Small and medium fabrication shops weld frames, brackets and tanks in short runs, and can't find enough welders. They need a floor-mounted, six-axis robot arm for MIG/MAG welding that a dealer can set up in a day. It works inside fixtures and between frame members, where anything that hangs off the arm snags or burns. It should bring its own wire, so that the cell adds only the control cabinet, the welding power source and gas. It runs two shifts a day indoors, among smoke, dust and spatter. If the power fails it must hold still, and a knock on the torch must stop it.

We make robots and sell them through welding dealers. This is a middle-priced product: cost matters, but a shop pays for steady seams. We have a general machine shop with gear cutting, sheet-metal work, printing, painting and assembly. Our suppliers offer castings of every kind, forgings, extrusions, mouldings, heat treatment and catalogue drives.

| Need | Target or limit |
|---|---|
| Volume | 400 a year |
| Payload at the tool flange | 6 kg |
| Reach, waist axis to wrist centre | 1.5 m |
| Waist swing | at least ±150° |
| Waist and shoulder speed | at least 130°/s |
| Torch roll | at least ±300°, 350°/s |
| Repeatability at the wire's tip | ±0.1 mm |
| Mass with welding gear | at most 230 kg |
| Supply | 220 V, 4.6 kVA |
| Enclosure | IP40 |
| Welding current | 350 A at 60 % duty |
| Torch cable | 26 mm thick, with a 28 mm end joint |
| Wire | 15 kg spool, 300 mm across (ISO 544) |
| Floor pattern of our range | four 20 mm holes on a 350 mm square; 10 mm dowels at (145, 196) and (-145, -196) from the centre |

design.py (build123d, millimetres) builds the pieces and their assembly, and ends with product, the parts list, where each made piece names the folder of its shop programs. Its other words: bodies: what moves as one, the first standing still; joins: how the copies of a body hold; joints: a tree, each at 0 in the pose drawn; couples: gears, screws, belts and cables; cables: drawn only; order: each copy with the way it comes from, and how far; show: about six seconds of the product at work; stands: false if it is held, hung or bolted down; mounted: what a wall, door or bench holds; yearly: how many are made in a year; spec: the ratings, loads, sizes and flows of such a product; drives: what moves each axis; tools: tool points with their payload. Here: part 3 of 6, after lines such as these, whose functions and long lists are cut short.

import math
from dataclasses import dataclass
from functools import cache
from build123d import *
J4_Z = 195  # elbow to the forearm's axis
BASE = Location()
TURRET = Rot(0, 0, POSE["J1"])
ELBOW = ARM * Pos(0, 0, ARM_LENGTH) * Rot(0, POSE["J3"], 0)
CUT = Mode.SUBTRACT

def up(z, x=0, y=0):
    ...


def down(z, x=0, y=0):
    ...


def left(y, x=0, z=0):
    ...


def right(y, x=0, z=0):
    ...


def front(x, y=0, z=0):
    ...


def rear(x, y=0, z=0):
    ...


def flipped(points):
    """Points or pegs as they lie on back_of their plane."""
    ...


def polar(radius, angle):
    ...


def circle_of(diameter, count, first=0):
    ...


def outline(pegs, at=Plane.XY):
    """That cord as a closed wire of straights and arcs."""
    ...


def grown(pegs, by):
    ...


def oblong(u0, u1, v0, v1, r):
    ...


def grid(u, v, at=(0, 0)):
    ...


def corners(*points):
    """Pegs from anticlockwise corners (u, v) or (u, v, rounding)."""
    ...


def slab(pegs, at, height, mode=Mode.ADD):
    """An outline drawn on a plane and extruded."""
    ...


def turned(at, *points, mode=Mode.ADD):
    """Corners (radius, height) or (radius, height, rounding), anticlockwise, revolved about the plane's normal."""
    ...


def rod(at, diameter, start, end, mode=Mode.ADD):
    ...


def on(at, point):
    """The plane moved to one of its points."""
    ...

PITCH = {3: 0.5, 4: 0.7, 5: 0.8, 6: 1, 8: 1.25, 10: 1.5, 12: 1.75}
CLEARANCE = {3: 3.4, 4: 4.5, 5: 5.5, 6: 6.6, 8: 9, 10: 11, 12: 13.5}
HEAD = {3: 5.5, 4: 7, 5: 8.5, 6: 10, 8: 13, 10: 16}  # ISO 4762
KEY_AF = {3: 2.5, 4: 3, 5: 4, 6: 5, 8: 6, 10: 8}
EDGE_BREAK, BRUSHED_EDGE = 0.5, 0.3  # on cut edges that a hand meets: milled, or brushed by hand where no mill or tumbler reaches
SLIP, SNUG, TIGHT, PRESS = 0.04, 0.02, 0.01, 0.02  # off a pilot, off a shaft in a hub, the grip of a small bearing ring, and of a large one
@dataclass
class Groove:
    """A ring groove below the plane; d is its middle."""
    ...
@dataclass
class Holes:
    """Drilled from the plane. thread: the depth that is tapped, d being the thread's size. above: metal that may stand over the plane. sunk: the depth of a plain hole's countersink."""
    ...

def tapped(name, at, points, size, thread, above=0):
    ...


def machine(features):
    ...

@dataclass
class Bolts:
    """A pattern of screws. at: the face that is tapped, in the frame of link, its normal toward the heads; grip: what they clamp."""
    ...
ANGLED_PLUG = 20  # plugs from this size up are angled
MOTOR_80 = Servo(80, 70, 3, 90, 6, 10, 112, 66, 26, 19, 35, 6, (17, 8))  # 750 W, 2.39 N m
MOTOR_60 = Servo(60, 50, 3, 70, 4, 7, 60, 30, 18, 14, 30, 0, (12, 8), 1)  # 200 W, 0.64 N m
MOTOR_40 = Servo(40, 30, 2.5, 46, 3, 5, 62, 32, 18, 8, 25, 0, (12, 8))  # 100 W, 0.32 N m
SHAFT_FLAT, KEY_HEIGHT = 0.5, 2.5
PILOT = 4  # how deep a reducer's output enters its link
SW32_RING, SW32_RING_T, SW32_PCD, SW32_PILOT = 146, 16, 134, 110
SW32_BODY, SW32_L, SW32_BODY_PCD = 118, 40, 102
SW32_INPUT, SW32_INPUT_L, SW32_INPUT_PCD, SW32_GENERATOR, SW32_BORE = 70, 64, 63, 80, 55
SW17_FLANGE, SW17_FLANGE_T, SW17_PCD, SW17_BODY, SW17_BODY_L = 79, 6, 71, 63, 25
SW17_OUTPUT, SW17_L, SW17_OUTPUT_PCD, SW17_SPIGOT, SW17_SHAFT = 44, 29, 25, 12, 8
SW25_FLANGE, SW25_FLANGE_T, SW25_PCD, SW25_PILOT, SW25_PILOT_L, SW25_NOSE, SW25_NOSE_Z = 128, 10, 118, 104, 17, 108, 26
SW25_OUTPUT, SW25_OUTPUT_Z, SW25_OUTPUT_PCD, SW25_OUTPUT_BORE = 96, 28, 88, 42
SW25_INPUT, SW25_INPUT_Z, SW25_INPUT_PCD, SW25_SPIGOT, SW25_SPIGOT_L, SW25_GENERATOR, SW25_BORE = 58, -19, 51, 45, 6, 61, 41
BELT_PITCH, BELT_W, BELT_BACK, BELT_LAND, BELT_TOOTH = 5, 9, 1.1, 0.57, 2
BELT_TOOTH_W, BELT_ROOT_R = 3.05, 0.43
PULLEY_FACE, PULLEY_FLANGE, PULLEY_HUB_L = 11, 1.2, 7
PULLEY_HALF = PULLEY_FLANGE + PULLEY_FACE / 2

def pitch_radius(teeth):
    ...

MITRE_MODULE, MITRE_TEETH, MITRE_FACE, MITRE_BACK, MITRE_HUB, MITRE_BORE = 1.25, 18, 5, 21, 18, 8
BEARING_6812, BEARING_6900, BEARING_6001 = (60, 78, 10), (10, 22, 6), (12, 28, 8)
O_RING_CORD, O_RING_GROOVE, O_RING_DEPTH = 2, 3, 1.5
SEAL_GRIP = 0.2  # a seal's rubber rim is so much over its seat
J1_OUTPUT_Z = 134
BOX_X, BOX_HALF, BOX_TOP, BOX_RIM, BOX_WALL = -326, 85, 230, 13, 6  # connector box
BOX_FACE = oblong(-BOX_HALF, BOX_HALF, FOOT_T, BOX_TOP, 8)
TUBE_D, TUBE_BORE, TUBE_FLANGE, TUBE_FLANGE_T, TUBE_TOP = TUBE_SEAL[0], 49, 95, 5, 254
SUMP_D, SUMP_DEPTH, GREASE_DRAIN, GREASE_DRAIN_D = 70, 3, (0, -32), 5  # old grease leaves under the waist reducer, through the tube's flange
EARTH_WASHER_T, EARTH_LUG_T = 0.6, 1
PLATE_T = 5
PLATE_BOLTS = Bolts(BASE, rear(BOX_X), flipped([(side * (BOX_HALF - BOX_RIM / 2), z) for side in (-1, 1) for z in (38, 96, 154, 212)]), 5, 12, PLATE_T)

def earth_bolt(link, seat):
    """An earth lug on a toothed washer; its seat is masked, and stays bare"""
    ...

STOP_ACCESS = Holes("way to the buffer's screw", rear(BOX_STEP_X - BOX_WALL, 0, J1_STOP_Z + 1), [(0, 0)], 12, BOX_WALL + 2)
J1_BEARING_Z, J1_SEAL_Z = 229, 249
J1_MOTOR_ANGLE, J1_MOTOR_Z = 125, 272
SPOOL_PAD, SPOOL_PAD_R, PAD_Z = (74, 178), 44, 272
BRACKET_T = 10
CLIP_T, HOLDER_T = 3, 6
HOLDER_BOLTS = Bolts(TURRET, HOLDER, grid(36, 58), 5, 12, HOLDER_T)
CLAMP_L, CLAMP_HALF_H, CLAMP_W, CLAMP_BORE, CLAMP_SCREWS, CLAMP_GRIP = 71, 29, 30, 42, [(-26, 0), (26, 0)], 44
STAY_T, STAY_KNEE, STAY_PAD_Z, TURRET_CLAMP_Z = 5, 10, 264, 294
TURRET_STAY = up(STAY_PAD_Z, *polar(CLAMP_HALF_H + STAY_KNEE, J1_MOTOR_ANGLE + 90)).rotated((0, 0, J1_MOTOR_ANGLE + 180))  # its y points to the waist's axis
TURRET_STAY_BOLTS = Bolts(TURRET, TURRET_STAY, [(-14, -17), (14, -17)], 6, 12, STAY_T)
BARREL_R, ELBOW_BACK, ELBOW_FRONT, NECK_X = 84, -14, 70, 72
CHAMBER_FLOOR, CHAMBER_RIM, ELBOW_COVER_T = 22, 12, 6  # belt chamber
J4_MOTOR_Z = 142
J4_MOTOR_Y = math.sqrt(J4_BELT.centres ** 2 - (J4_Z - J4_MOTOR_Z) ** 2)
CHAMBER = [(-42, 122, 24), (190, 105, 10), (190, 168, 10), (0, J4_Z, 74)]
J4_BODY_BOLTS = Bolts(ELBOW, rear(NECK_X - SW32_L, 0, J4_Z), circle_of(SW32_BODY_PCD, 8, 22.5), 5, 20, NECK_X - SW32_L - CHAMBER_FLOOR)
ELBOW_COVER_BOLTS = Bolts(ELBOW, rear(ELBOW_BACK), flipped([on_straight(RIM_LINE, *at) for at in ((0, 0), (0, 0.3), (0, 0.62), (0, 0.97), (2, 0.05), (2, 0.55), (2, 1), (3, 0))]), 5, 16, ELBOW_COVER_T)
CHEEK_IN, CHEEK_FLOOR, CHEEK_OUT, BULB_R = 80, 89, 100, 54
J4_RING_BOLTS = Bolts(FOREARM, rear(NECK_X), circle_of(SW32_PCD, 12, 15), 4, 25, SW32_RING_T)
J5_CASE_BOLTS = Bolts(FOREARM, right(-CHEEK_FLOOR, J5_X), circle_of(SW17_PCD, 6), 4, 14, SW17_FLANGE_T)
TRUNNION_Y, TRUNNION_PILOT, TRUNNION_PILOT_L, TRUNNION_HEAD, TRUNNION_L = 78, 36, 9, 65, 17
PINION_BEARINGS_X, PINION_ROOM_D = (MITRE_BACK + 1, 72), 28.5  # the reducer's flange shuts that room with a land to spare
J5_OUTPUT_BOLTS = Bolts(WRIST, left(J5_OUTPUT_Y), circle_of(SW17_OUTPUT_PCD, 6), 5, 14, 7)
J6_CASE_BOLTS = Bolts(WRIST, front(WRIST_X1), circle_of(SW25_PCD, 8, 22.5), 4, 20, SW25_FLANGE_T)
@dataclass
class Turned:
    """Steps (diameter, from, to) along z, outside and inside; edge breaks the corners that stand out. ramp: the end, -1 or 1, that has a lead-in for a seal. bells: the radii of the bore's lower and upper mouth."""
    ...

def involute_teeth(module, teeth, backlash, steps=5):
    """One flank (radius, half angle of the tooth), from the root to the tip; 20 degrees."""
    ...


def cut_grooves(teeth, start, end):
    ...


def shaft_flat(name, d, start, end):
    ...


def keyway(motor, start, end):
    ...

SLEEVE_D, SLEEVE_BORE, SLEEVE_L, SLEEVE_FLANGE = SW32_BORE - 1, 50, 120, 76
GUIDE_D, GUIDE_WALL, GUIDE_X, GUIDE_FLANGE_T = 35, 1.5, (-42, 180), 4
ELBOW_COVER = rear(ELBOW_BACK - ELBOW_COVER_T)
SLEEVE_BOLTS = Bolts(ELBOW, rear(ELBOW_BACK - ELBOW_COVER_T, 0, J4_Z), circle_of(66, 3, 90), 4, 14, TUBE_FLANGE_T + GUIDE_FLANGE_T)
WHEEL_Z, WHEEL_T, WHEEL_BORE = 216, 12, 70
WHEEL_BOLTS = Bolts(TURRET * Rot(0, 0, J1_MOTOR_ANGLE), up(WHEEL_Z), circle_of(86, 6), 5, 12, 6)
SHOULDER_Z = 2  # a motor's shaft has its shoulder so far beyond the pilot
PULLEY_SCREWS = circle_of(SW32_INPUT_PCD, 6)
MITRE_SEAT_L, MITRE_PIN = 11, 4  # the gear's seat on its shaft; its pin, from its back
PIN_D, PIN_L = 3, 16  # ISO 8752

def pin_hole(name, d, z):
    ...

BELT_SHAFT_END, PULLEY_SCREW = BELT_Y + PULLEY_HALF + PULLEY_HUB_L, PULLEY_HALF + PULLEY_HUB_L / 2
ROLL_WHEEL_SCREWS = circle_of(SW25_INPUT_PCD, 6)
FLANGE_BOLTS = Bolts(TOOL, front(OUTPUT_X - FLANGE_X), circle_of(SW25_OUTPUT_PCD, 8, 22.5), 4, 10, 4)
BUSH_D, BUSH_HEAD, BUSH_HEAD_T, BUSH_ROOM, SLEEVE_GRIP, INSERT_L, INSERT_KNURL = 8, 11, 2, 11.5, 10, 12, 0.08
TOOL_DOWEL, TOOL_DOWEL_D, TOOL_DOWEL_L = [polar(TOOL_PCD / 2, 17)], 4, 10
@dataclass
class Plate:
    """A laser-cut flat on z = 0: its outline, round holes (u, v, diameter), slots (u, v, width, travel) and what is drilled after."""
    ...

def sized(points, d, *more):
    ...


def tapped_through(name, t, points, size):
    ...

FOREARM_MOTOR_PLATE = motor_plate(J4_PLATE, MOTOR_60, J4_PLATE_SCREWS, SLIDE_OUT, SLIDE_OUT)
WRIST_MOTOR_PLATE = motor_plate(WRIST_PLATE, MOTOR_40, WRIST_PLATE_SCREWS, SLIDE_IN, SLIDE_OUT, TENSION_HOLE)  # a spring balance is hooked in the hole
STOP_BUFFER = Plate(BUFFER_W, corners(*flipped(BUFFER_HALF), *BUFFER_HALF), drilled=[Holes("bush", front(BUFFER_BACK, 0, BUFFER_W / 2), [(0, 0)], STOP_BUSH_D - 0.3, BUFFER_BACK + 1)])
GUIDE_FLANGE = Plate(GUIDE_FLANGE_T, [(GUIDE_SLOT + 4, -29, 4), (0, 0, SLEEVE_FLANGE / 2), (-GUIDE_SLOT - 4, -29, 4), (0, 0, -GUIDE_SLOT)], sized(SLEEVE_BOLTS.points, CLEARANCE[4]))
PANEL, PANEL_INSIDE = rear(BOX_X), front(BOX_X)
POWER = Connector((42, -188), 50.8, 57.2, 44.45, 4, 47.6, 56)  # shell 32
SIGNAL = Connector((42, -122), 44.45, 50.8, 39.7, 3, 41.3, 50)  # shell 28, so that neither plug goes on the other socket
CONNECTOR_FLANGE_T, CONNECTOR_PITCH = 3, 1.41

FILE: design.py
WELD_SOCKET, WELD_SOCKET_D, GAS_SOCKET, GAS_SOCKET_D = (-42, -66), 24, (0, -62), 12
BOARD_AT, BOARD_W, BOARD_H, BOARD_T, BOARD_SCREWS, STANDOFF_L = (-44, 165), 48, 80, 1.6, grid(39, 71), 8
CELL_HOLDER, CELL_HOLDER_D, CELL_CAP_D, CELL_D, CELL_L = (-3, -152), 24, 18, 14.5, 50.5  # its cap opens from outside
GREASE_OUTLET, GREASE_OUTLET_D = (-48, -104), 16
CLIP_REACH = 9  # from a clip's screw to the cable's skin
POWER_BOLTS, SIGNAL_BOLTS = [Bolts(BASE, PANEL.offset(PLATE_T), c.screws, c.screw, 8, CONNECTOR_FLANGE_T) for c in (POWER, SIGNAL)]
BOARD = on(PANEL_INSIDE.offset(STANDOFF_L), BOARD_AT)
BOARD_BOLTS = Bolts(BASE, BOARD, BOARD_SCREWS, 3, 6, BOARD_T)
PLATE_EARTH_AT = (36, 82)
PLATE_EARTH = earth_bolt(BASE, on(PANEL_INSIDE, PLATE_EARTH_AT))
STAY_Z, STAY_Y, STAY_H, BASE_CLAMP_X = 35, (14, 48), 30, -180  # the bracket that holds the harness where it begins to twist
STAY_BOLTS = Bolts(BASE, PANEL_INSIDE, [(y, STAY_Z + STAY_H - 7.5) for y in (STAY_Y[0] + 8, STAY_Y[1] - 8)], 5, 10, STAY_T)
CLAMP_BOLTS = [Bolts(link, seat, CLAMP_SCREWS, 6, 50, CLAMP_GRIP) for link, seat in (
    (BASE, Plane((BASE_CLAMP_X, 0, STAY_Z + STAY_T), (0, 1, 0), (0, 0, 1))), (TURRET, Plane((*polar(CLAMP_HALF_H, J1_MOTOR_ANGLE + 90), TURRET_CLAMP_Z), TURRET_STAY.x_dir, TURRET_STAY.y_dir)))]
STANDOFFS = [(BOARD_AT[0] + u, BOARD_AT[1] + v) for u, v in BOARD_SCREWS]
BULKHEADS = [(WELD_SOCKET, WELD_SOCKET_D), (GAS_SOCKET, GAS_SOCKET_D), (CELL_HOLDER, CELL_HOLDER_D), (GREASE_OUTLET, GREASE_OUTLET_D)]
CONNECTOR_PLATE = Plate(PLATE_T, flipped(BOX_FACE), sized(PLATE_BOLTS.points, CLEARANCE[5]) + [(*c.at, math.ceil(c.barrel + 0.5)) for c in (POWER, SIGNAL)] + [(*place, d + 0.4) for place, d in BULKHEADS],
                        drilled=[*(tapped_through("connector", PLATE_T, c.screws, c.screw) for c in (POWER, SIGNAL)), tapped_through("earth and stay", PLATE_T, flipped([PLATE_EARTH_AT, *STAY_BOLTS.points]), 5),
                                 tapped_through("standoffs", PLATE_T, flipped(STANDOFFS), 3)])

# The belt chamber's cover, and the feeder's shelf on it
HARNESS_GLAND, HARNESS_GLAND_D = (CHAMBER[0][0], -CHAMBER[0][1]), 32
# The arm's harness ends in sockets on the cover, outside the belt's guard: power and encoder of axes 3, 5, 6 and 4
LEAD_SOCKETS = list(zip(MOTOR_80.plugs + 2 * MOTOR_40.plugs + MOTOR_60.plugs, [(86, -112), (116, -108), *((63 + 25.2 * k, 13.4 * k - 229) for k in range(6))]))
MOTOR_GROMMET, MOTOR_GROMMET_D = (172, -110), 22  # the leads of axis 4 come out here to their sockets; their plugs pass the hole
# The guard stands on the cover all round the belt, and its brim shuts the leads into a trough round the large pulley
GUARD_INSIDE, GUARD_WALL, GUARD_FLOOR, GUARD_H, GUARD_BRIM_R = [(0, J4_Z, 46), (J4_MOTOR_Y, J4_MOTOR_Z, 25)], 2, 4, 30, 70
GUARD_BOLTS = Bolts(ELBOW, front(ELBOW_BACK), [(52, 163), (60, 186), (104, 157)], 4, 10, GUARD_FLOOR)
PRESS_NUT_HOLE, PRESS_NUT_D, PRESS_NUT_H, PRESS_NUT_SHANK = 8.75, 11.05, 4.1, 1.4  # self-clinching, M6, of hardened steel; the shelf's screws pull them into the cover
PANEL_THREAD = {17: 20, 12: 16, 8: 12}
SHELF_T, SHELF_Z, SHELF_L, SHELF_HALF, SHELF_FOOT, SHELF_BEND = 6, 150, 302, 56, (-14, 66, 98), 10
FEEDER_X, FEEDER_L, FEEDER_W, FEEDER_H = -140, 210, 92, 92
SHELF_BOLTS = Bolts(ELBOW, ELBOW_COVER, grid(52, 20, (26, -116)), 6, 20, SHELF_T)
FEEDER_BOLTS = Bolts(ELBOW, down(SHELF_Z, FEEDER_X - FEEDER_L / 2), grid(150, 44), 6, 16, SHELF_T)

CHAMBER_COVER = Plate(ELBOW_COVER_T, flipped(grown(CHAMBER, CHAMBER_RIM)), sized(ELBOW_COVER_BOLTS.points, CLEARANCE[5]) + [(0, -J4_Z, SLEEVE_D + 0.3), (*HARNESS_GLAND, HARNESS_GLAND_D + 0.4), (*MOTOR_GROMMET, MOTOR_GROMMET_D)] + [(*place, PANEL_THREAD[size] + 0.4) for size, place in LEAD_SOCKETS],
                      drilled=[tapped_through("sleeve", ELBOW_COVER_T, [(u, v - J4_Z) for u, v in SLEEVE_BOLTS.points], 4), tapped_through("guard", ELBOW_COVER_T, flipped(GUARD_BOLTS.points), 4),
                               Holes("press nuts", up(ELBOW_COVER_T), SHELF_BOLTS.points, PRESS_NUT_HOLE, ELBOW_COVER_T + 2, reamed=True)])


@dataclass
class Bracket:
    """A plate with one square bend. Both legs end on v = 0, where the bend begins; the flat leg lies toward -v, and the other, toward +v, is folded up.
    edge: the break on both edges of the outline, brushed onto a blank that is too long to be tumbled."""
    flat: Plate
    upright: Plate
    radius: float
    edge: float = 0

    def fold(self):
        t, (u0, u1) = self.flat.t, sorted(u for u, v, r in self.upright.pegs if v == 0)
        self.flat.extrude()
        revolve(Face(outline(corners((u0, 0), (u1, 0), (u1, t), (u0, t)), right(0))), Axis((0, 0, t + self.radius), (1, 0, 0)), 90)
        self.upright.extrude(self.upright_plane)

    def break_edges(self, part):
        """Chamfers the outline of each side, which runs over both legs and the bend."""
        for inside in (0, self.flat.t):
            flat, upright = [next(face for face in part.faces().filter_by(GeomType.PLANE) if face.is_coplanar(leg.offset(inside))) for leg in (Plane.XY, self.upright_plane)]
            legs = [*flat.outer_wire().edges(), *upright.outer_wire().edges()]
            bend = next(face for face in part.faces().filter_by(GeomType.CYLINDER) if sum(edge in legs for edge in face.edges()) == 2)
            edges = [*legs, *bend.edges()]
            part = chamfer([edge for edge in edges if edges.count(edge) == 1], self.edge)

    @property
    def upright_plane(self):
        return right(self.radius + self.flat.t, 0, self.radius + self.flat.t)


SHELF_KNEE = SHELF_T + SHELF_BEND
SHELF = Plane((ELBOW_COVER.origin.X - SHELF_KNEE, 0, SHELF_Z), (0, 1, 0), (0, 0, -1))
FEEDER_SHELF = Bracket(
    Plate(SHELF_T, corners((-SHELF_HALF, -SHELF_L, 10), (SHELF_HALF, -SHELF_L, 10), (SHELF_FOOT[1], -12), (SHELF_FOOT[1], 0), (SHELF_FOOT[0], 0), (SHELF_FOOT[0], -55, 10), (-SHELF_HALF, -85, 10)),
          [(v, u + FEEDER_BOLTS.at.origin.X - SHELF.origin.X, CLEARANCE[6]) for u, v in FEEDER_BOLTS.points]),
    Plate(SHELF_T, corners((SHELF_FOOT[0], 0), (SHELF_FOOT[1], 0), (SHELF_FOOT[1], SHELF_Z - SHELF_KNEE - SHELF_FOOT[2], 6), (SHELF_FOOT[0], SHELF_Z - SHELF_KNEE - SHELF_FOOT[2], 6)),
          [(u, SHELF_Z - SHELF_KNEE + v, CLEARANCE[6]) for u, v in SHELF_BOLTS.points]), SHELF_BEND, BRUSHED_EDGE)

STAY = Plane((BOX_X + STAY_KNEE, 0, STAY_Z), (0, 1, 0), (0, 0, 1))
STAY_CLAMP_V, STAY_HALF = STAY.origin.X - BASE_CLAMP_X, 36
HARNESS_STAY = Bracket(
    Plate(STAY_T, corners((-STAY_HALF, STAY_CLAMP_V - 16, 6), (STAY_Y[1], STAY_CLAMP_V - 16, 6), (STAY_Y[1], 0), (STAY_Y[0], 0), (STAY_Y[0], -12, 10), (-STAY_HALF, STAY_CLAMP_V + 16, 10)),
          drilled=[tapped_through("clamp", STAY_T, [(u, STAY_CLAMP_V) for u, _ in CLAMP_SCREWS], 6)]),
    Plate(STAY_T, corners((STAY_Y[0], 0), (STAY_Y[1], 0), (STAY_Y[1], STAY_H - STAY_KNEE, 5), (STAY_Y[0], STAY_H - STAY_KNEE, 5)), [(y, z - STAY_Z - STAY_KNEE, CLEARANCE[5]) for y, z in STAY_BOLTS.points]), STAY_T)

# On the turret the stay holds the harness on the waist's axis, over the liner's mouth
TURRET_CLAMP_V, TURRET_STAY_L = TURRET_CLAMP_Z - STAY_PAD_Z - STAY_KNEE, 30
CLAMP_STAY = Bracket(
    Plate(STAY_T, corners((-STAY_HALF, -TURRET_STAY_L, 8), (STAY_HALF, -TURRET_STAY_L, 8), (STAY_HALF, 0), (-STAY_HALF, 0))),
    Plate(STAY_T, corners((-STAY_HALF, 0), (STAY_HALF, 0), (STAY_HALF, TURRET_CLAMP_V + 12, 6), (-STAY_HALF, TURRET_CLAMP_V + 12, 6))), STAY_T)
CLAMP_STAY_HOLES = [Holes("screws", up(STAY_T), TURRET_STAY_BOLTS.points, CLEARANCE[6], STAY_T + 1), tapped("clamp", left(STAY_KNEE, 0, STAY_KNEE + TURRET_CLAMP_V), CLAMP_SCREWS, 6, STAY_T + 2)]

# The spool's bracket; the spool is a BS 300 of ISO 544
SPOOL_X, SPOOL_Y, SPOOL_Z, SPOOL_D, SPOOL_W, SPOOL_BORE = -150, 378, 478, 300, 103, 52
BRACKET_Y, BRACKET_HALF, BRACKET_BEND, SPINDLE_STUD = 358, 45, 10, 12
BRACKET_KNEE = BRACKET_T + BRACKET_BEND
BRACKET = up(PAD_Z, SPOOL_X, BRACKET_Y - BRACKET_KNEE)
BRACKET_FOOT = (SPOOL_PAD[0] - SPOOL_X, SPOOL_PAD[1] - BRACKET.origin.Y)
SPINDLE_V = SPOOL_Z - PAD_Z - BRACKET_KNEE
SPOOL_BRACKET = Bracket(
    Plate(BRACKET_T, [(-BRACKET_HALF, 0, 0), (5, -20, 50), (*BRACKET_FOOT, SPOOL_PAD_R), (BRACKET_HALF + 20, -12, -20), (BRACKET_HALF, 0, 0)], sized(grid(44, 44, BRACKET_FOOT), CLEARANCE[8])),
    Plate(BRACKET_T, [(-BRACKET_HALF, 0, 0), (BRACKET_HALF, 0, 0), (0, SPINDLE_V, BRACKET_HALF)], [(0, SPINDLE_V, CLEARANCE[SPINDLE_STUD])]), BRACKET_BEND, BRUSHED_EDGE)


def make_forearm_motor_plate():
    with BuildPart() as plate:
        FOREARM_MOTOR_PLATE.extrude()
    return plate.part


def make_wrist_motor_plate():
    with BuildPart() as plate:
        WRIST_MOTOR_PLATE.extrude()
    return plate.part


def make_stop_buffer():
    with BuildPart() as buffer:
        STOP_BUFFER.extrude()
    return buffer.part


def make_guide_flange():
    with BuildPart() as flange:
        GUIDE_FLANGE.extrude()
    return flange.part


def make_connector_plate():
    with BuildPart() as plate:
        CONNECTOR_PLATE.extrude()
    return plate.part


def make_chamber_cover():
    with BuildPart() as cover:
        CHAMBER_COVER.extrude()
    return cover.part


def make_feeder_shelf():
    with BuildPart() as shelf:
        FEEDER_SHELF.fold()
        FEEDER_SHELF.break_edges(shelf.part)
    return shelf.part


def make_harness_stay():
    with BuildPart() as stay:
        HARNESS_STAY.fold()
    return stay.part


def make_clamp_stay():
    with BuildPart() as stay:
        CLAMP_STAY.fold()
        machine(CLAMP_STAY_HOLES)
    return stay.part


def make_belt_guard():
    """It stands on the cover's inside, z = 0; its x and y are the elbow's y and z."""
    (big, small), brim = GUARD_INSIDE, GUARD_H - GUARD_WALL
    with BuildPart() as guard:
        slab(grown(GUARD_INSIDE, GUARD_WALL), up(0), GUARD_H)
        rod(up(brim, *big[:2]), 2 * GUARD_BRIM_R, 0, GUARD_WALL)
        slab(GUARD_INSIDE, up(GUARD_FLOOR), GUARD_H, CUT)
        for u, v, r in (big, small):
            rod(up(0, u, v), 2 * r - 10, 0, GUARD_FLOOR, CUT)
        for point in GUARD_BOLTS.points:
            rod(up(0, *point), CLEARANCE[4], 0, GUARD_FLOOR, CUT)
    return guard.part


def make_spool_bracket():
    with BuildPart() as bracket:
        SPOOL_BRACKET.fold()
        SPOOL_BRACKET.break_edges(bracket.part)
    return bracket.part


def make_battery_board():
    """Keeps the six encoders' turn counts from one cell"""
    with BuildPart() as board:
        Plate(BOARD_T, oblong(-BOARD_W / 2, BOARD_W / 2, -BOARD_H / 2, BOARD_H / 2, 2), sized(BOARD_SCREWS, 3.2)).extrude()
    return board.part


# ---------------------------------------------------------------- standard parts
def hexagon(at, across, start, end, mode=Mode.ADD):
    slab(sized(circle_of(across / math.cos(math.pi / 6), 6), 0), at.offset(start), end - start, mode)


@cache
def make_screw(size, length):
    with BuildPart() as screw:
        r, tip = HEAD[size] / 2, 0.6 * PITCH[size]
        turned(up(0), (0, -length), (size / 2 - tip, -length), (size / 2, tip - length), (size / 2, 0), (r, 0), (r, 0.9 * size), (r - 0.1 * size, size), (0, size))
        hexagon(up(0), KEY_AF[size], 0.45 * size, size, CUT)
    return screw.part


@cache
def make_set_screw(size, length):
    with BuildPart() as screw:
        turned(up(0), (0, -length), (0.39 * size, -length), (size / 2, 0.12 * size - length), (size / 2, 0), (0, 0))
        hexagon(up(0), size / 2, -0.48 * size, 0, CUT)
    return screw.part


@cache
def make_nut(size, across, height):
    with BuildPart() as nut:
        hexagon(up(0), across, 0, height)
        rod(up(0), size, 0, height, CUT)
    return nut.part


@cache
def make_press_nut():
    """The sheet's face is z = 0."""
    with BuildPart() as nut:
        Turned([(PRESS_NUT_HOLE + 0.05, -PRESS_NUT_SHANK, 0), (PRESS_NUT_D, 0, PRESS_NUT_H)], [(6, -PRESS_NUT_SHANK, PRESS_NUT_H)], 0.2).revolve()
    return nut.part


@cache
def make_headed_bush(d, bore, length):
    """Its head bears on z = 0."""
    with BuildPart() as bush:
        Turned([(d, -length, 0), (BUSH_HEAD, 0, BUSH_HEAD_T)], [(bore, -length, BUSH_HEAD_T)], 0.3).revolve()
    return bush.part


def make_lock_nut():
    with BuildPart() as nut:
        hexagon(up(0), 18, 0, 10.8)
        turned(up(0), (0, 10.8), (8.45, 10.8), (8.45, 13), (7.2, 14.4), (0, 14.4))
        rod(up(0), SPINDLE_STUD, 0, 14.4, CUT)
    return nut.part


@cache
def make_spring_pin():
    with BuildPart() as pin:
        Turned([(PIN_D, -PIN_L / 2, PIN_L / 2)], [(0.6 * PIN_D, -PIN_L / 2, PIN_L / 2)], 0.2).revolve()
        slab(corners(*grid(PIN_D, 0.36, (PIN_D / 2, 0))), up(-PIN_L / 2), PIN_L, CUT)
    return pin.part


def make_shim():
    with BuildPart() as shim:
        rod(up(0), 14, 0, PINION_BEARINGS_X[0] - MITRE_BACK)
        rod(up(0), MITRE_BORE, 0, PINION_BEARINGS_X[0] - MITRE_BACK, CUT)
    return shim.part


def make_dowel():
    with BuildPart() as dowel:
        Turned([(TOOL_DOWEL_D, 0, TOOL_DOWEL_L)], edge=0.3).revolve()
    return dowel.part


@cache
def make_standoff():
    with BuildPart() as standoff:
        hexagon(up(0), 5.5, 0, STANDOFF_L)
        rod(up(0), 3, -PLATE_T, 0)
        rod(up(0), 3, 2, STANDOFF_L, CUT)
    return standoff.part


@cache
def make_bearing_ring(size, outer):
    bore, outside, width = size
    split = bore + 0.32 * (outside - bore)
    with BuildPart() as ring:
        Turned([(outside if outer else split, 0, width)], [(split + 0.6 if outer else bore, 0, width)], 0.3).revolve()
    return ring.part


def make_shaft_seal(size):
    """Its lip faces +z."""
    r, room, width = size[0] / 2, (size[1] + SEAL_GRIP - size[0]) / 2, size[2]
    section = [(0.25, 0), (0.93, 0), (1, 0.1), (1, 0.9), (0.93, 1), (0.72, 1), (0.72, 0.28), (0.42, 0.28), (0.42, 0.92), (0.22, 0.92), (-0.02, 0.72), (0.22, 0.28)]
    with BuildPart() as seal:
        turned(up(0), *[(r + a * room, b * width) for a, b in section])
    return seal.part


BORE_CAP_W = 5


def make_bore_cap():
    """A steel cup, drawn as pressed in; it is painted with the wrist."""
    with BuildPart() as cap:
        r = TRUNNION_PILOT / 2 + PRESS
        turned(up(0), (0, 0), (r - 0.4, 0), (r, 0.4), (r, BORE_CAP_W), (r - 1.2, BORE_CAP_W), (r - 1.2, 1.2), (0, 1.2))
    return cap.part


def make_blanking_plug():
    with BuildPart() as plug:
        Turned([(STOP_ACCESS.d + 0.08, -BOX_WALL, 0), (STOP_ACCESS.d + 4, 0, 1.5)], edge=0.3).revolve()
    return plug.part


@cache
def make_o_ring(bore):
    with BuildPart() as ring:
        Torus((bore + O_RING_CORD) / 2, O_RING_CORD / 2)
    return ring.part


@cache
def make_grease_nipple():
    with BuildPart() as nipple:
        turned(up(0), (0, -5.5), (3, -5.5), (3, 3), (2.45, 4.4), (2.45, 5.8), (3.25, 6.8), (3.25, 7.9), (1.6, 10.5), (0, 10.5))
        hexagon(up(0), 7, 0, 3)
    return nipple.part


@cache
def make_p_clip(d):
    """Its screw is at the origin, and the cable runs along y."""
    wall, half, centre = CLIP_T / 2, 6, d / 2 + CLIP_REACH
    with BuildPart() as clip:
        rod(left(0, centre, d / 2 + wall), d + 2 * wall, -half, half)
        slab(oblong(-6, centre, -half, half, 3), up(0), CLIP_T)
        rod(left(0, centre, d / 2 + wall), d, -half, half, CUT)
        rod(up(0), CLEARANCE[5], 0, CLIP_T, CUT)
    return clip.part


@cache
def make_clamp_half():
    """It stands on z = 0, and the harness runs along y."""
    with BuildPart() as half:
        slab(oblong(-CLAMP_L / 2, CLAMP_L / 2, -CLAMP_W / 2, CLAMP_W / 2, 6), up(0), CLAMP_HALF_H)
        rod(left(0, 0, CLAMP_HALF_H), CLAMP_BORE, -CLAMP_W, CLAMP_W, CUT)
        for point in CLAMP_SCREWS:
            rod(up(0, *point), CLEARANCE[6], 0, CLAMP_HALF_H, CUT)
            rod(up(0, *point), 11, 0, 2 * CLAMP_HALF_H - CLAMP_GRIP, CUT)
    return half.part


# The ten lines through the waist: diameter, and radius and angle in the clamps' inserts
WAIST_LINES = {"welding": (20, 9.9, 270), "gas": (8, 15.9, 336), "feeder": (7, 16.4, 6), "J2 encoder": (6, 16.9, 32), "J2 power": (9, 7.7, 41), "J1 encoder": (6, 16.9, 55),
               "signal trunk": (11, 14.4, 89), "earth": (3.5, 18.1, 116), "power trunk": (14, 12.9, 148), "J1 power": (9, 15.4, 199)}
INSERT_HALF, INSERT_SQUEEZE = CLAMP_W / 2 + 2, 0.6


@cache
def make_clamp_insert():
    """Slit from its rim to each bore; the clamp squeezes it onto the lines."""
    with BuildPart() as insert:
        Turned([(CLAMP_BORE + 5, -INSERT_HALF, -CLAMP_W / 2), (CLAMP_BORE + INSERT_SQUEEZE, -CLAMP_W / 2, CLAMP_W / 2), (CLAMP_BORE + 5, CLAMP_W / 2, INSERT_HALF)]).revolve()
        for d, radius, angle in WAIST_LINES.values():
            rod(up(0, *polar(radius, angle)), d, -INSERT_HALF, INSERT_HALF, CUT)
    return insert.part


@cache
def make_earth_lug():
    with BuildPart() as lug:
        slab([(0, 0, 5), (13, 0, 2.8)], up(0), EARTH_LUG_T)
        rod(front(8, 0, 2.6), 5, 0, 8)
        rod(up(0), 5.3, 0, EARTH_LUG_T, CUT)
    return lug.part


@cache
def make_toothed_washer():
    """Drawn as pressed flat."""
    with BuildPart() as washer:
        rod(up(0), 10, 0, EARTH_WASHER_T)
        for point in [(0, 0, 5.3), *sized(circle_of(10, 8), 2)]:
            rod(on(up(0), point[:2]), point[2], 0, EARTH_WASHER_T, CUT)
    return washer.part


CELL_CAP_Z, CELL_Z, CELL_CAP_FLOOR = -2, -6, 3  # the panel's outside is z = 0
CELL_FLOOR, CELL_HOLDER_L = CELL_Z - CELL_L, CELL_L - CELL_Z + 4


def make_cell():
    with BuildPart() as cell:
        Turned([(5, CELL_FLOOR, CELL_FLOOR + 1.2), (CELL_D, CELL_FLOOR + 1.2, CELL_Z)]).revolve()
    return cell.part


def make_cell_holder():
    with BuildPart() as holder:
        Turned([(20, -CELL_HOLDER_L, -GLAND_THREAD_L), (CELL_HOLDER_D, -GLAND_THREAD_L, 0), (CELL_HOLDER_D + 4, 0, 6)]).revolve()
        rod(up(0), CELL_D + 0.5, CELL_FLOOR - 1, 0, CUT)
        rod(up(0), CELL_CAP_D, CELL_CAP_Z - 2, 6, CUT)
        rod(up(0), 3, -CELL_HOLDER_L, CELL_FLOOR, CUT)
    return holder.part


def make_cell_contact():
    with BuildPart() as contact:
        Turned([(3, -CELL_HOLDER_L, CELL_FLOOR - 1), (8, CELL_FLOOR - 1, CELL_FLOOR)], edge=0.2).revolve()
    return contact.part


def make_cell_spring():
    with BuildPart() as spring:
        turned(up(0), (1.4, CELL_Z - 0.2), (2, CELL_Z - 0.2), (5.5, CELL_CAP_FLOOR), (4.9, CELL_CAP_FLOOR))
    return spring.part


def make_cell_cap():
    with BuildPart() as cap:
        Turned([(CELL_CAP_D, CELL_CAP_Z, 6), (CELL_HOLDER_D, 6, 14)]).revolve()
        rod(up(0), 11, CELL_CAP_Z, CELL_CAP_FLOOR, CUT)
        for point in circle_of(CELL_HOLDER_D + 2, 10):
            rod(on(up(6), point), 4, 0, 8, CUT)
    return cap.part


DRAIN_FITTING_L, DRAIN_HOSE_D = 20, 8


def make_drain_fitting():
    with BuildPart() as fitting:
        Turned([(8, -TUBE_FLANGE_T, 0), (12.5, 0, DRAIN_FITTING_L)]).revolve()
        hexagon(up(0), 13, 0, 6)
        rod(up(0), GREASE_DRAIN_D, -TUBE_FLANGE_T, 4, CUT)
        rod(up(0), DRAIN_HOSE_D, 4, DRAIN_FITTING_L, CUT)
    return fitting.part


# The wrist motors' four leads, power and encoder by turns: their diameters, their angles on the guide tube, and their places in the grommet
WRIST_LEADS = list(zip((6.5, 5, 6.5, 5), (116, 99, 82, 65), grid(10, 10)))
TIE_X, TIE_W, TIE_T = GUIDE_X[0] + 2, 4.8, 1.3


def on_guide(d, angle):
    return polar((GUIDE_D + d) / 2, angle)


def make_tie(d, lines):
    """Round a tube and the lines (u, v, radius) that lie on its side toward +v."""
    pegs = [(0, 0, d / 2), *lines]
    with BuildPart() as tie:
        slab(grown(pegs, TIE_T), up(0), TIE_W)
        slab(oblong(-d / 2 - 6, -d / 2, -4, 4, 1), up(0), TIE_W)
        slab(pegs, up(0), TIE_W, CUT)
    return tie.part


def make_cable_tie():
    """Round the guide tube and the leads."""
    return make_tie(GUIDE_D, [(*on_guide(d, angle), d / 2) for d, angle, _ in (WRIST_LEADS[3], WRIST_LEADS[2], WRIST_LEADS[0])])


def make_grommet(hole, wall, leads):
    with BuildPart() as grommet:
        Turned([(hole + 6, -3, 0), (hole, 0, wall), (hole + 4, wall, wall + 3)]).revolve()
        for d, *_, point in leads:
            rod(on(up(0), point), d, -3, wall + 3, CUT)
    return grommet.part


J4_LEADS = [(6.5, (-4.5, 0)), (5, (4.5, 0))]  # power and encoder, with their places in the cover's grommet
GLAND_THREAD_L, LOCKNUT_T, FITTING_L, FITTING_AF, CONDUIT_BORE = 12, 5, 36, 44, 28


def make_conduit_fitting():
    """The wall's outside is z = 0."""
    with BuildPart() as fitting:
        turned(up(0), (0, -GLAND_THREAD_L), (HARNESS_GLAND_D / 2, -GLAND_THREAD_L), (HARNESS_GLAND_D / 2, 0), (0.46 * FITTING_AF, 0), (0.46 * FITTING_AF, FITTING_L, 2), (0, FITTING_L))
        hexagon(up(0), FITTING_AF, 0, 5)
        hexagon(up(0), FITTING_AF, 0.4 * FITTING_L, 0.8 * FITTING_L)
        rod(up(0), CONDUIT_BORE, -GLAND_THREAD_L, FITTING_L, CUT)
    return fitting.part


# ---------------------------------------------------------------- servo motors
SOCKET_L, SHAFT_THREAD = 6, 14


def frame_outline(motor, inset=0):
    """The square frame, with its corners scalloped for the screws."""
    half, notch = motor.frame / 2 - inset, motor.holes[0][0] - HEAD[motor.screw] / 2 - 1
    quarter = [(half, notch, 1), (notch, notch, HEAD[motor.screw] / 3), (notch, half, 1)]
    return corners(*[(*Vector(u, v).rotate(Axis.Z, 90 * k), r)[:2] + (r,) for k in range(4) for u, v, r in quarter])


def socket_nose(at, size):
    rod(at, size, 0, SOCKET_L)
    rod(at, 0.7 * size, 1, SOCKET_L, CUT)
    rod(on(at, (0.35 * size, 0)), 0.12 * size, 1, SOCKET_L)  # key


def motor_socket(at, size):
    if size >= ANGLED_PLUG:
        slab(oblong(-20, 20, -20, 20, 3), at.offset(-13), 6)
        rod(at, size + 4, -8, 0)
    else:
        half = size / 2 + 1
        slab(oblong(-half - 1, half, -half, half, 1), at.offset(-10), 10)
    socket_nose(at, size)


@cache
def make_stator(motor):
    half, back = motor.frame / 2, -motor.stator
    with BuildPart() as stator:
        slab(oblong(-half, half, -half, half, motor.frame / 12), down(0), motor.flange)
        slab(frame_outline(motor), down(0), -back)
        turned(up(0), (0, 0), (motor.pilot / 2 - SLIP / 2, 0), (motor.pilot / 2 - SLIP / 2, motor.pilot_h - 0.5), (motor.pilot / 2 - 0.5, motor.pilot_h), (0, motor.pilot_h))
        motor_socket(motor.sockets[0], motor.plugs[0])
        for point in motor.holes:
            rod(on(down(0), point), CLEARANCE[motor.screw], 0, motor.flange, CUT)
        rod(up(0), motor.shaft + 4.1, back, motor.pilot_h, CUT)
        rod(up(0), 0.5 * motor.frame + 1, back + 5, -motor.flange - 4, CUT)
    return stator.part


@cache
def make_brake(motor):
    start = motor.stator
    with BuildPart() as brake:
        slab(frame_outline(motor, 0.5), down(-start), motor.brake)
        motor_socket(motor.sockets[1], motor.plugs[1])
        rod(down(-start), motor.shaft + 4.1, 0, motor.brake, CUT)
        rod(down(-start), 0.6 * motor.frame + 1, motor.brake / 2 - 2.2, motor.brake / 2 + 2.2, CUT)
    return brake.part


@cache
def make_encoder(motor):
    at, r = down(-motor.stator - motor.brake), 0.42 * motor.frame
    with BuildPart() as encoder:
        turned(at, (r - 3, 0), (r, 0), (r - 1, motor.encoder, 3), (0, motor.encoder), (0, motor.encoder - 3), (r - 4, motor.encoder - 3))
    return encoder.part


@cache
def make_rotor(motor):
    """Shaft, magnets, brake disc and code disc; the key or the flat faces +x."""
    back, shoulder = -motor.stator, motor.pilot_h + SHOULDER_Z
    end = back - motor.brake - motor.encoder / 2
    with BuildPart() as rotor:
        Turned([(motor.shaft + 4, end, shoulder), (motor.shaft - SNUG, shoulder, motor.shaft_l)]).revolve()
        rod(up(0), 0.5 * motor.frame, back + 5.2, -motor.flange - 4.2)
        rod(up(back - motor.brake / 2), 0.6 * motor.frame, -2, 2)
        rod(up(end), 0.5 * motor.frame, 0, 1)
        if motor.key:
            slab([(0, shoulder + 2 + motor.key / 2, motor.key / 2), (0, motor.shaft_l - 2 - motor.key / 2, motor.key / 2)], front(motor.shaft / 2 - 2), KEY_HEIGHT + 2)
            machine(shaft_end(motor))
        else:
            machine([shaft_flat("flat", motor.shaft, shoulder + 2, motor.shaft_l + 3)])
    return rotor.part


def shaft_end(motor):
    return [tapped("shaft end", up(motor.shaft_l), [(0, 0)], 6, SHAFT_THREAD)] if motor.key else []


PLUG_ELBOW, PLUG_OUT = 54, 62


def plug_length(size):
    return 2.6 * size


@cache
def make_motor_plug(size):
    """The large ones are angled toward +x; their shell is split, and is closed round the insert when that has come up the waist tube."""
    with BuildPart() as plug:
        if size >= ANGLED_PLUG:
            Turned([(size + 6, 0, 16), (size + 2, 16, PLUG_ELBOW - 22)]).revolve()
            slab(oblong(-20, 44, -20, 20, 5), up(PLUG_ELBOW - 22), 44)
            rod(front(0, 0, PLUG_ELBOW), 22, 44, PLUG_OUT)
        else:
            Turned([(size + 2, 0, 1.1 * size), (size, 1.1 * size, plug_length(size))], edge=0.3).revolve()
        rod(up(0), size, 0, SOCKET_L + 0.5, CUT)
    return plug.part


LEAD_SOCKET_SEAT, LEAD_SOCKET_BACK = LOCKNUT_T + 1, ELBOW_COVER_T + 8


@cache
def make_lead_socket(size):
    """It comes from behind the cover, whose outside is z = 0."""
    with BuildPart() as socket:
        Turned([(size, -LEAD_SOCKET_BACK, -ELBOW_COVER_T - 3), (PANEL_THREAD[size] + 4, -ELBOW_COVER_T - 3, -ELBOW_COVER_T), (PANEL_THREAD[size], -ELBOW_COVER_T, LEAD_SOCKET_SEAT)], edge=0.3).revolve()
        socket_nose(up(LEAD_SOCKET_SEAT), size)
    return socket.part


# ---------------------------------------------------------------- reducers
def carrier_holes(rv):
    return [tapped("output", down(0), rv.output_holes, rv.output_screw, 2 * rv.output_screw)]


def make_rv_case(rv):
    (z0, z1), (f0, f1), bore = rv.case_z, rv.flange_z, rv.output + 0.2
    ring, middle = rv.o_ring
    g0, g1 = middle - O_RING_GROOVE / 2, middle + O_RING_GROOVE / 2
    with BuildPart() as case:
        Turned([(rv.nose, z0, f0), (rv.flange, f0, f1), (rv.pilot - SLIP, f1, g0), (ring, g0, g1), (rv.pilot - SLIP, g1, z1)], [(bore, z0, z0 + 6), (bore + 12, z0 + 6, z1 - 6), (bore, z1 - 6, z1)], 0.3).revolve()
        for point in rv.case_holes:
            rod(on(up(f0), point), CLEARANCE[rv.screw], 0, rv.flange_t, CUT)
    return case.part


def make_rv_carrier(rv, throat):
    """With its cycloid discs and main bearings as one ridge, and the ends of its three crankshafts; throat: the room for the input's hub."""
    (z0, z1), d = rv.case_z, rv.output - SLIP
    with BuildPart() as carrier:
        Turned([(d, 0, z0 + 6.1), (d + 12, z0 + 6.1, z1 - 6.1), (d, z1 - 6.1, rv.length)], [(rv.bore, 0, throat[1]), (throat[0], throat[1], rv.length)]).revolve()
        machine(carrier_holes(rv))
        for point in circle_of((rv.output + throat[0]) / 2, 3):
            machine([Groove("crankshaft", on(up(rv.length), point), 0.25 * (rv.output - throat[0]), 4, 5)])
    return carrier.part


J1_THROAT, J2_THROAT, J3_THROAT = (72, 44), (42, 50), (34, 58)
CENTRE_GEAR_HOLES = [tapped("wheel", up(WHEEL_Z - J1_OUTPUT_Z), WHEEL_BOLTS.points, 5, 8)]
END_SCREW_L, END_SCREW_GRIP = 30, 18


def make_centre_gear():
    seat, bearing, start = WHEEL_Z - J1_OUTPUT_Z, J1_BEARING_Z - J1_OUTPUT_Z, J1_THROAT[1] + 1
    with BuildPart() as gear:
        Turned([(J1_THROAT[0] - 1, start, seat - 8), (100, seat - 8, seat), (WHEEL_BORE - SLIP, seat, seat + WHEEL_T - 1), (TRUNNION_HEAD, seat + WHEEL_T - 1, bearing), (BEARING_6812[0] + TIGHT, bearing, bearing + BEARING_6812[2])],
               [(TUBE_D + 4, start, bearing + BEARING_6812[2])]).revolve()
        machine(CENTRE_GEAR_HOLES)
    return gear.part


def make_input_gear(rv, motor, hub, reach):
    """In the motor's frame; reach: from the motor's face to the gear's tip."""
    shoulder, floor = motor.pilot_h + SHOULDER_Z, motor.shaft_l + 0.5
    with BuildPart() as gear:
        Turned([(hub, shoulder, floor + 4), (rv.bore - 1, floor + 4, reach)], [(motor.shaft, shoulder, floor), (CLEARANCE[6], floor, motor.shaft_l + END_SCREW_GRIP), (11, motor.shaft_l + END_SCREW_GRIP, reach)]).revolve()
        keyway(motor, shoulder, floor)
    return gear.part


SW32_BODY_HOLES = [tapped("housing", up(SW32_L), J4_BODY_BOLTS.points, 5, 12)]
SW32_INPUT_HOLES = [tapped("pulley", up(SW32_INPUT_L), PULLEY_SCREWS, 3, 8)]
SW17_OUTPUT_HOLES = [tapped("output", up(SW17_L), J5_OUTPUT_BOLTS.points, 5, 9)]
SW25_OUTPUT_HOLES = [tapped("output", up(SW25_OUTPUT_Z), FLANGE_BOLTS.points, 4, 7.5)]
SW25_INPUT_HOLES = [tapped("wheel", down(SW25_INPUT_Z), ROLL_WHEEL_SCREWS, 3, 9)]


def make_sw32_output():
    """The flexspline's flange with the crossed roller bearing's outer ring; it bears on z = 0."""
    with BuildPart() as output:
        Turned([(SW32_PILOT - SLIP, -PILOT, 0), (SW32_RING, 0, SW32_RING_T)], [(SW32_BORE, -PILOT, 2), (SW32_BODY + 0.2, 2, 5), (SW32_BODY + 6.2, 5, 12), (SW32_BODY + 0.2, 12, SW32_RING_T)]).revolve()
        for point in J4_RING_BOLTS.points:
            rod(on(up(0), point), CLEARANCE[4], 0, SW32_RING_T, CUT)
    return output.part


def make_sw32_body():
    d, bore = SW32_BODY - SLIP, SW32_INPUT + 0.1
    with BuildPart() as body:
        Turned([(d, 2.5, 5.1), (d + 6, 5.1, 11.9), (d, 11.9, SW32_L)], [(bore, 2.5, 16), (SW32_GENERATOR, 16, 30), (bore, 30, SW32_L)]).revolve()
        machine(SW32_BODY_HOLES)
    return body.part


def make_sw32_input():
    d = SW32_INPUT - SLIP
    with BuildPart() as generator:
        Turned([(d, 3, 16.1), (SW32_GENERATOR - 0.1, 16.1, 29.9), (d, 29.9, SW32_INPUT_L)], [(SW32_BORE, 3, SW32_INPUT_L)]).revolve()
        machine(SW32_INPUT_HOLES)
    return generator.part


def make_sw17_case():
    """Its flange bears on z = 0, and the output is toward +z."""
    with BuildPart() as case:
        Turned([(SW17_FLANGE, -SW17_FLANGE_T, 0), (SW17_BODY - SLIP, 0, SW17_BODY_L)], [(12.1, -SW17_FLANGE_T, -1), (SW17_OUTPUT + 0.1, -1, 14), (SW17_OUTPUT + 8.1, 14, 21), (SW17_OUTPUT + 0.1, 21, SW17_BODY_L)]).revolve()
        for point in J5_CASE_BOLTS.points:
            rod(on(down(0), point), CLEARANCE[4], 0, SW17_FLANGE_T, CUT)
    return case.part


def make_sw17_output():
    d = SW17_OUTPUT - SLIP
    with BuildPart() as output:
        Turned([(d, 0, 14.1), (d + 8, 14.1, 20.9), (d, 20.9, SW17_L), (SW17_SPIGOT - SNUG, SW17_L, SW17_L + 5)]).revolve()
        rod(up(0), d - 3, 0, 9, CUT)
        machine(SW17_OUTPUT_HOLES)
    return output.part

def make_sw17_input():
    """In a motor's sense: its shaft points to +z."""
    end = BELT_SHAFT_END - CHEEK_FLOOR
    with BuildPart() as generator:
        Turned([(SW17_OUTPUT - 3.2, -8.8, 0.8), (12, 0.8, SW17_FLANGE_T), (SW17_SHAFT - SNUG, SW17_FLANGE_T, end)], edge=0.3).revolve()
        machine([shaft_flat("flat", SW17_SHAFT, SW17_FLANGE_T + 6, end + 3)])
    return generator.part


def make_sw25_case():
    """Its flange bears on z = 0, and the output is toward +z."""
    hub, ring = SW25_INPUT + 0.1, SW25_OUTPUT + 0.1
    with BuildPart() as case:
        Turned([(SW25_PILOT - SLIP, -SW25_PILOT_L, 0), (SW25_FLANGE, 0, SW25_FLANGE_T), (SW25_NOSE, SW25_FLANGE_T, SW25_NOSE_Z)],
               [(hub, -SW25_PILOT_L, -13), (ring - 4, -13, -3), (hub, -3, -1), (SW25_GENERATOR + 0.1, -1, 8), (hub, 8, 11.5), (ring, 11.5, 15), (ring + 4, 15, 23), (ring, 23, SW25_NOSE_Z)]).revolve()
        for point in J6_CASE_BOLTS.points:
            rod(on(up(0), point), CLEARANCE[4], 0, SW25_FLANGE_T, CUT)
    return case.part


def make_sw25_output():
    d = SW25_OUTPUT - SLIP
    with BuildPart() as output:
        Turned([(d, 11.6, 15.1), (d + 4, 15.1, 22.9), (d, 22.9, SW25_OUTPUT_Z)], [(SW25_INPUT, 11.6, 20), (SW25_OUTPUT_BORE, 20, SW25_OUTPUT_Z)]).revolve()
        machine(SW25_OUTPUT_HOLES)
    return output.part


def make_sw25_input():
    d, start = SW25_INPUT - SLIP, SW25_INPUT_Z - SW25_SPIGOT_L
    with BuildPart() as generator:
        Turned([(SW25_SPIGOT - SLIP, start, SW25_INPUT_Z), (d, SW25_INPUT_Z, -0.9), (SW25_GENERATOR, -0.9, 7.9), (d, 7.9, 11)], [(SW25_BORE, start, 11)], 0.3).revolve()
        machine(SW25_INPUT_HOLES)
    return generator.part


# ---------------------------------------------------------------- belts, pulleys and mitre gears
SET_SCREW, SET_SCREW_L = 4, 5


def set_screw_hole(bore, z):
    return [Holes("set screw", front(bore / 2 + 5, 0, z), [(0, 0)], SET_SCREW, 6, 5.5)]


@cache
def make_pulley(teeth, bore, pinned=False):
    """The belt's middle is z = 0; a groove and the set screw or pin are on +x."""
    rim, face = 2 * (pitch_radius(teeth) - BELT_LAND), PULLEY_FACE / 2
    with BuildPart() as pulley:
        Turned([(rim + 5, -PULLEY_HALF, -face), (rim, -face, face), (rim + 5, face, PULLEY_HALF), (bore + 10, PULLEY_HALF, PULLEY_HALF + PULLEY_HUB_L)], [(bore, -PULLEY_HALF, PULLEY_HALF + PULLEY_HUB_L)], 0.3).revolve()
        cut_grooves(teeth, -face, face)
        machine([pin_hole("pin", bore + 10, PULLEY_SCREW)] if pinned else set_screw_hole(bore, PULLEY_SCREW))
    return pulley.part


def make_belt(belt):
    """Round the driven pulley at the origin and the motor's on +x."""
    big, small, slant = pitch_radius(belt.driven), pitch_radius(belt.motor), belt.slant
    run, top = belt.centres * math.cos(slant), math.pi / 2 - slant

    def point(s, depth):
        """s along the pitch line, clockwise from where the belt leaves the driven pulley; depth inside it."""
        s, angle, x, radius, along = s % (belt.teeth * BELT_PITCH), top, 0, big, 0
        if s < run:
            along = s
        elif s < run + 2 * top * small:
            angle, x, radius = top - (s - run) / small, belt.centres, small
        elif s < 2 * run + 2 * top * small:
            angle, x, radius, along = -top, belt.centres, small, s - run - 2 * top * small
        else:
            angle = -top - (s - 2 * run - 2 * top * small) / big
        return Vector(x + (radius - depth) * math.cos(angle) + along * math.sin(angle), (radius - depth) * math.sin(angle) - along * math.cos(angle))

    half, land, pegs = BELT_TOOTH_W / 2, BELT_LAND - 0.03, []
    crown, root, foot = land + BELT_TOOTH - half, land + BELT_ROOT_R, half + BELT_ROOT_R + 0.02
    for s in range(0, belt.teeth * BELT_PITCH, BELT_PITCH):
        before, after = [s + side * foot ** 2 / (point(s + side * foot, root) - point(s, root)).length for side in (-1, 1)]  # a tooth keeps its width where the belt bends
        pegs += [(*tuple(point(along, depth))[:2], r) for along, depth, r in ((before, root, BELT_ROOT_R), (s, crown, -half), (after, root, BELT_ROOT_R))]
    with BuildPart() as band:
        side = Face(outline([(0, 0, big + BELT_BACK), (belt.centres, 0, small + BELT_BACK)]), [outline(pegs[::-1])])
        add(Solid.extrude(side.moved(Pos(0, 0, -BELT_W / 2)), (0, 0, BELT_W)), clean=False)
    return band.part


@cache
def make_mitre_gear():
    """The cones' apex is the origin, the hub toward +z; a tooth and the pin are on +x."""
    pitch, lean = MITRE_MODULE * MITRE_TEETH / 2, math.sqrt(0.5)
    inner, rise = 1 - MITRE_FACE * lean / pitch, MITRE_MODULE * lean
    back = lambda depth: (pitch - depth, pitch + depth)
    flank = [(r * math.cos(a - math.pi * lean / MITRE_TEETH) - pitch / lean, r * math.sin(a - math.pi * lean / MITRE_TEETH)) for r, a in involute_teeth(MITRE_MODULE, MITRE_TEETH / lean, 0.12, 3)]
    flank.append((flank[-1][0] + 0.4, flank[-1][1] - 0.25))
    gap = [Vector(pitch + h * lean, v, pitch - h * lean) for h, v in flank + flipped(flank)]
    tool = Solid.make_loft([Wire.make_polygon([p * share for p in gap]) for share in (inner - 0.1, 1.06)], True)
    with BuildPart() as gear:
        tip, root = back(-rise), back(1.6 * rise)
        turned(up(0), (MITRE_BORE / 2, inner * root[1]), (inner * root[0], inner * root[1]), (inner * tip[0], inner * tip[1]), tip, back(pitch - MITRE_HUB / 2), (MITRE_HUB / 2, MITRE_BACK), (MITRE_BORE / 2, MITRE_BACK))
        add([tool.rotate(Axis.Z, 360 * (k + 0.5) / MITRE_TEETH) for k in range(MITRE_TEETH)], mode=CUT)
        machine([pin_hole("pin", MITRE_HUB, MITRE_BACK - MITRE_PIN)])
    return gear.part


# ---------------------------------------------------------------- connectors and conduit fittings
CONNECTOR_H, CONNECTOR_BACK, CABLE_PLUG_L = 19, 14, 84
HARNESS_D, WELD_CABLE_D = 34.5, 20  # corrugated conduit NW 29
HOLDER_D, HOLDER_Z, HOLDER_INLET, HOLDER_KNEE, HOLDER_BEND, HOLDER_LEAN, HOLDER_NECK = 44, 27, -34, -14, 48, 45, 24
HOLDER_MOUTH = Plane(Pos(HOLDER_KNEE, 0, HOLDER_Z + HOLDER_BEND) * Rot(0, -HOLDER_LEAN, 0) * Pos(HOLDER_NECK, 0, -HOLDER_BEND) * Rot(0, 90, 0))
# The gas hose and the feeder's lead are tied to the holder's neck, on its side toward the arm: diameter and place
TIED_LINES = {name: (WAIST_LINES[name][0], polar((HOLDER_D + WAIST_LINES[name][0]) / 2, angle)) for name, angle in (("gas", 75), ("feeder", 93))}
HOLDER_TIE = HOLDER_MOUTH.offset(-10)


def make_panel_socket(c):
    half, mouth = c.flange / 2, c.thread - 6
    with BuildPart() as socket:
        slab(oblong(-half, half, -half, half, 4), up(0), CONNECTOR_FLANGE_T)
        Turned([(c.barrel, -CONNECTOR_BACK, 0), (c.thread, 0, CONNECTOR_H)]).revolve()
        rod(up(6), mouth, 0, CONNECTOR_H, CUT)
        rod(up(6, mouth / 2), 3, 0, CONNECTOR_H - 6)  # key
        for point in grid(c.holes, c.holes):
            rod(on(up(0), point), CLEARANCE[c.screw], 0, CONNECTOR_FLANGE_T, CUT)
    return socket.part


def make_cable_plug(c):
    with BuildPart() as plug:
        Turned([(c.plug, 8, 30), (c.plug - 10, 30, 56), (c.plug - 6, 56, 66), (c.plug - 16, 66, CABLE_PLUG_L)], edge=1).revolve()
        rod(up(8), c.thread, 0, CONNECTOR_H - 8, CUT)
    return plug.part


def make_bulkhead(size, head, bore, through=False):
    """A socket or coupling that a nut holds in a panel, whose outside is z = 0."""
    with BuildPart() as socket:
        Turned([(size - 4, -24, -GLAND_THREAD_L), (size, -GLAND_THREAD_L, 0), (head, 0, 8)]).revolve()
        rod(up(0), bore, -24 if through else -10, 8, CUT)
    return socket.part


def make_conduit_holder():
    """The trunks enter along x, and sweep up into their conduit."""
    knee = front(HOLDER_KNEE, 0, HOLDER_Z)
    with BuildPart() as holder:
        slab(oblong(-26, 26, -36, 36, 6), up(0), HOLDER_T)
        slab(oblong(-24, 16, -12, 12, 4), up(HOLDER_T), HOLDER_Z - HOLDER_T)
        for d, mode in ((HOLDER_D, Mode.ADD), (CONDUIT_BORE, CUT)):
            rod(knee, d, HOLDER_INLET - HOLDER_KNEE, 0, mode)
            revolve(Face(Wire.make_circle(d / 2, knee)), Axis((HOLDER_KNEE, 0, HOLDER_Z + HOLDER_BEND), (0, -1, 0)), HOLDER_LEAN, mode=mode)
            rod(HOLDER_MOUTH, d, -HOLDER_NECK, 0, mode)
        for point in HOLDER_BOLTS.points:
            rod(on(up(0), point), CLEARANCE[5], 0, HOLDER_T, CUT)
    return holder.part


def make_holder_tie():
    return make_tie(HOLDER_D, [(*place, d / 2) for d, place in TIED_LINES.values()])


# ---------------------------------------------------------------- welding gear
FEEDER_HOLES = [tapped("shelf", down(0), FEEDER_BOLTS.points, 6, 12)]
WIRE_Z, EURO_D, EURO_L, EURO_PLUG_L, FEEDER_INLET_L = J4_Z - SHELF_Z, 40, 34, 90, 50
EURO_SOCKET = front(FEEDER_L / 2, 0, WIRE_Z)
FEED_ROLLS = [(x, WIRE_Z + side * 15.5) for x in (-22, 22) for side in (-1, 1)]
FEEDER_TERMINAL, FEEDER_GAS = front(FEEDER_L / 2 - 26), rear(-FEEDER_L / 2 - 22, -28, 12)
FEEDER_KNOB = up(FEEDER_H, FEEDER_L / 2 - 24, -22)


def make_feeder_body():
    """It stands on z = 0, and feeds toward +x. Its live parts are insulated from its foot; its rolls are drawn standing"""
    half, side = FEEDER_L / 2, FEEDER_W / 2
    with BuildPart() as body:
        slab(oblong(-half, half, 0, FEEDER_H, 6), right(side), FEEDER_W)
        slab(oblong(-52, 52, 12, FEEDER_H - 10, 8), right(-side + 20), 20, CUT)
        for x, z in FEED_ROLLS:
            turned(right(-side + 20, x, z), (0, 0), (15, 0), (15, 6), (14, 7), (15, 8), (15, 14), (6, 14), (6, 19), (0, 19))
        turned(EURO_SOCKET, (0, 0), (24, 0), (24, 10), (EURO_D / 2, 10), (EURO_D / 2, EURO_L, 2), (0, EURO_L))  # Euro connector of the torch
        turned(rear(-half, 0, WIRE_Z), (0, 0), (11, 0), (11, 24), (7, 28), (7, FEEDER_INLET_L), (0, FEEDER_INLET_L))
        rod(FEEDER_GAS, 14, -22, 0)
        turned(rear(-half, 18 - side, WIRE_Z + 4), (0, 0), (15, 0), (15, 40, 2), (9, 40), (9, 62), (0, 62))  # gas valve
        slab(oblong(-side - 24, -side, FEEDER_H - 24, FEEDER_H, 3), FEEDER_TERMINAL, 22)  # welding current
        rod(FEEDER_KNOB, 8, 0, 10)
        machine(FEEDER_HOLES)
    return body.part


def make_feeder_motor():
    with BuildPart() as motor:
        slab(oblong(-42, 42, 8, FEEDER_H - 8, 10), right(FEEDER_W / 2 + 44), 44)
        turned(rear(-42, FEEDER_W / 2 + 31, FEEDER_H / 2), (0, -10), (30, -10), (30, 90, 5), (0, 90))
    return motor.part


def make_feeder_knob():
    with BuildPart() as knob:
        turned(FEEDER_KNOB, (0, 10), (10, 10), (10, 16), (13, 18), (13, 38, 2), (0, 38))
        for point in circle_of(28, 8):
            rod(on(FEEDER_KNOB, point), 5, 19, 38, CUT)
    return knob.part


def make_euro_plug():
    """When its nut is undone, its tail backs into the guide tube"""
    with BuildPart() as plug:
        Turned([(52, 12, 40), (40, 40, 66), (30, 66, EURO_PLUG_L)], edge=1).revolve()
        rod(up(0), EURO_D, 12, EURO_L, CUT)
    return plug.part


# The torch tilts in its mount against a spring: at 10 N m, some 50 N on the nozzle, it leaves its seat and opens a contact. The seat, spring and contact are drawn as one ball
BALL_X, BALL_R, TORCH_TILT, TORCH_SHANK = 65, 26, 8, 32
BOOT_L, BOOT_SEAT_L, BOOT_SEATS, BOOT_STRETCH = 20, 5, (29, 26), 1.5  # the radii that its beads grip, on the mount and on the torch
# The cable ends in a rotary joint, so that axes 4 and 6 don't twist it. The joint is threaded through the arm from behind, and its power pin pushed into the torch.
# A set screw, which a key reaches through the mount's side, enters the pin's groove and clamps it in its socket
SWIVEL_D, SWIVEL_X, TORCH_BACK, POWER_PIN, POWER_PIN_END, POWER_GROOVE = 28, 20, 34, 16, 54, 14
TORCH_SCREW, TORCH_SCREW_L, TORCH_SCREW_X, KEY_HOLE = 6, 8, 40, 9
TORCH_SCREW_HOLE = [Holes("set screw", up(TORCH_SHANK / 2, TORCH_SCREW_X), [(0, 0)], TORCH_SCREW, 11, 10)]
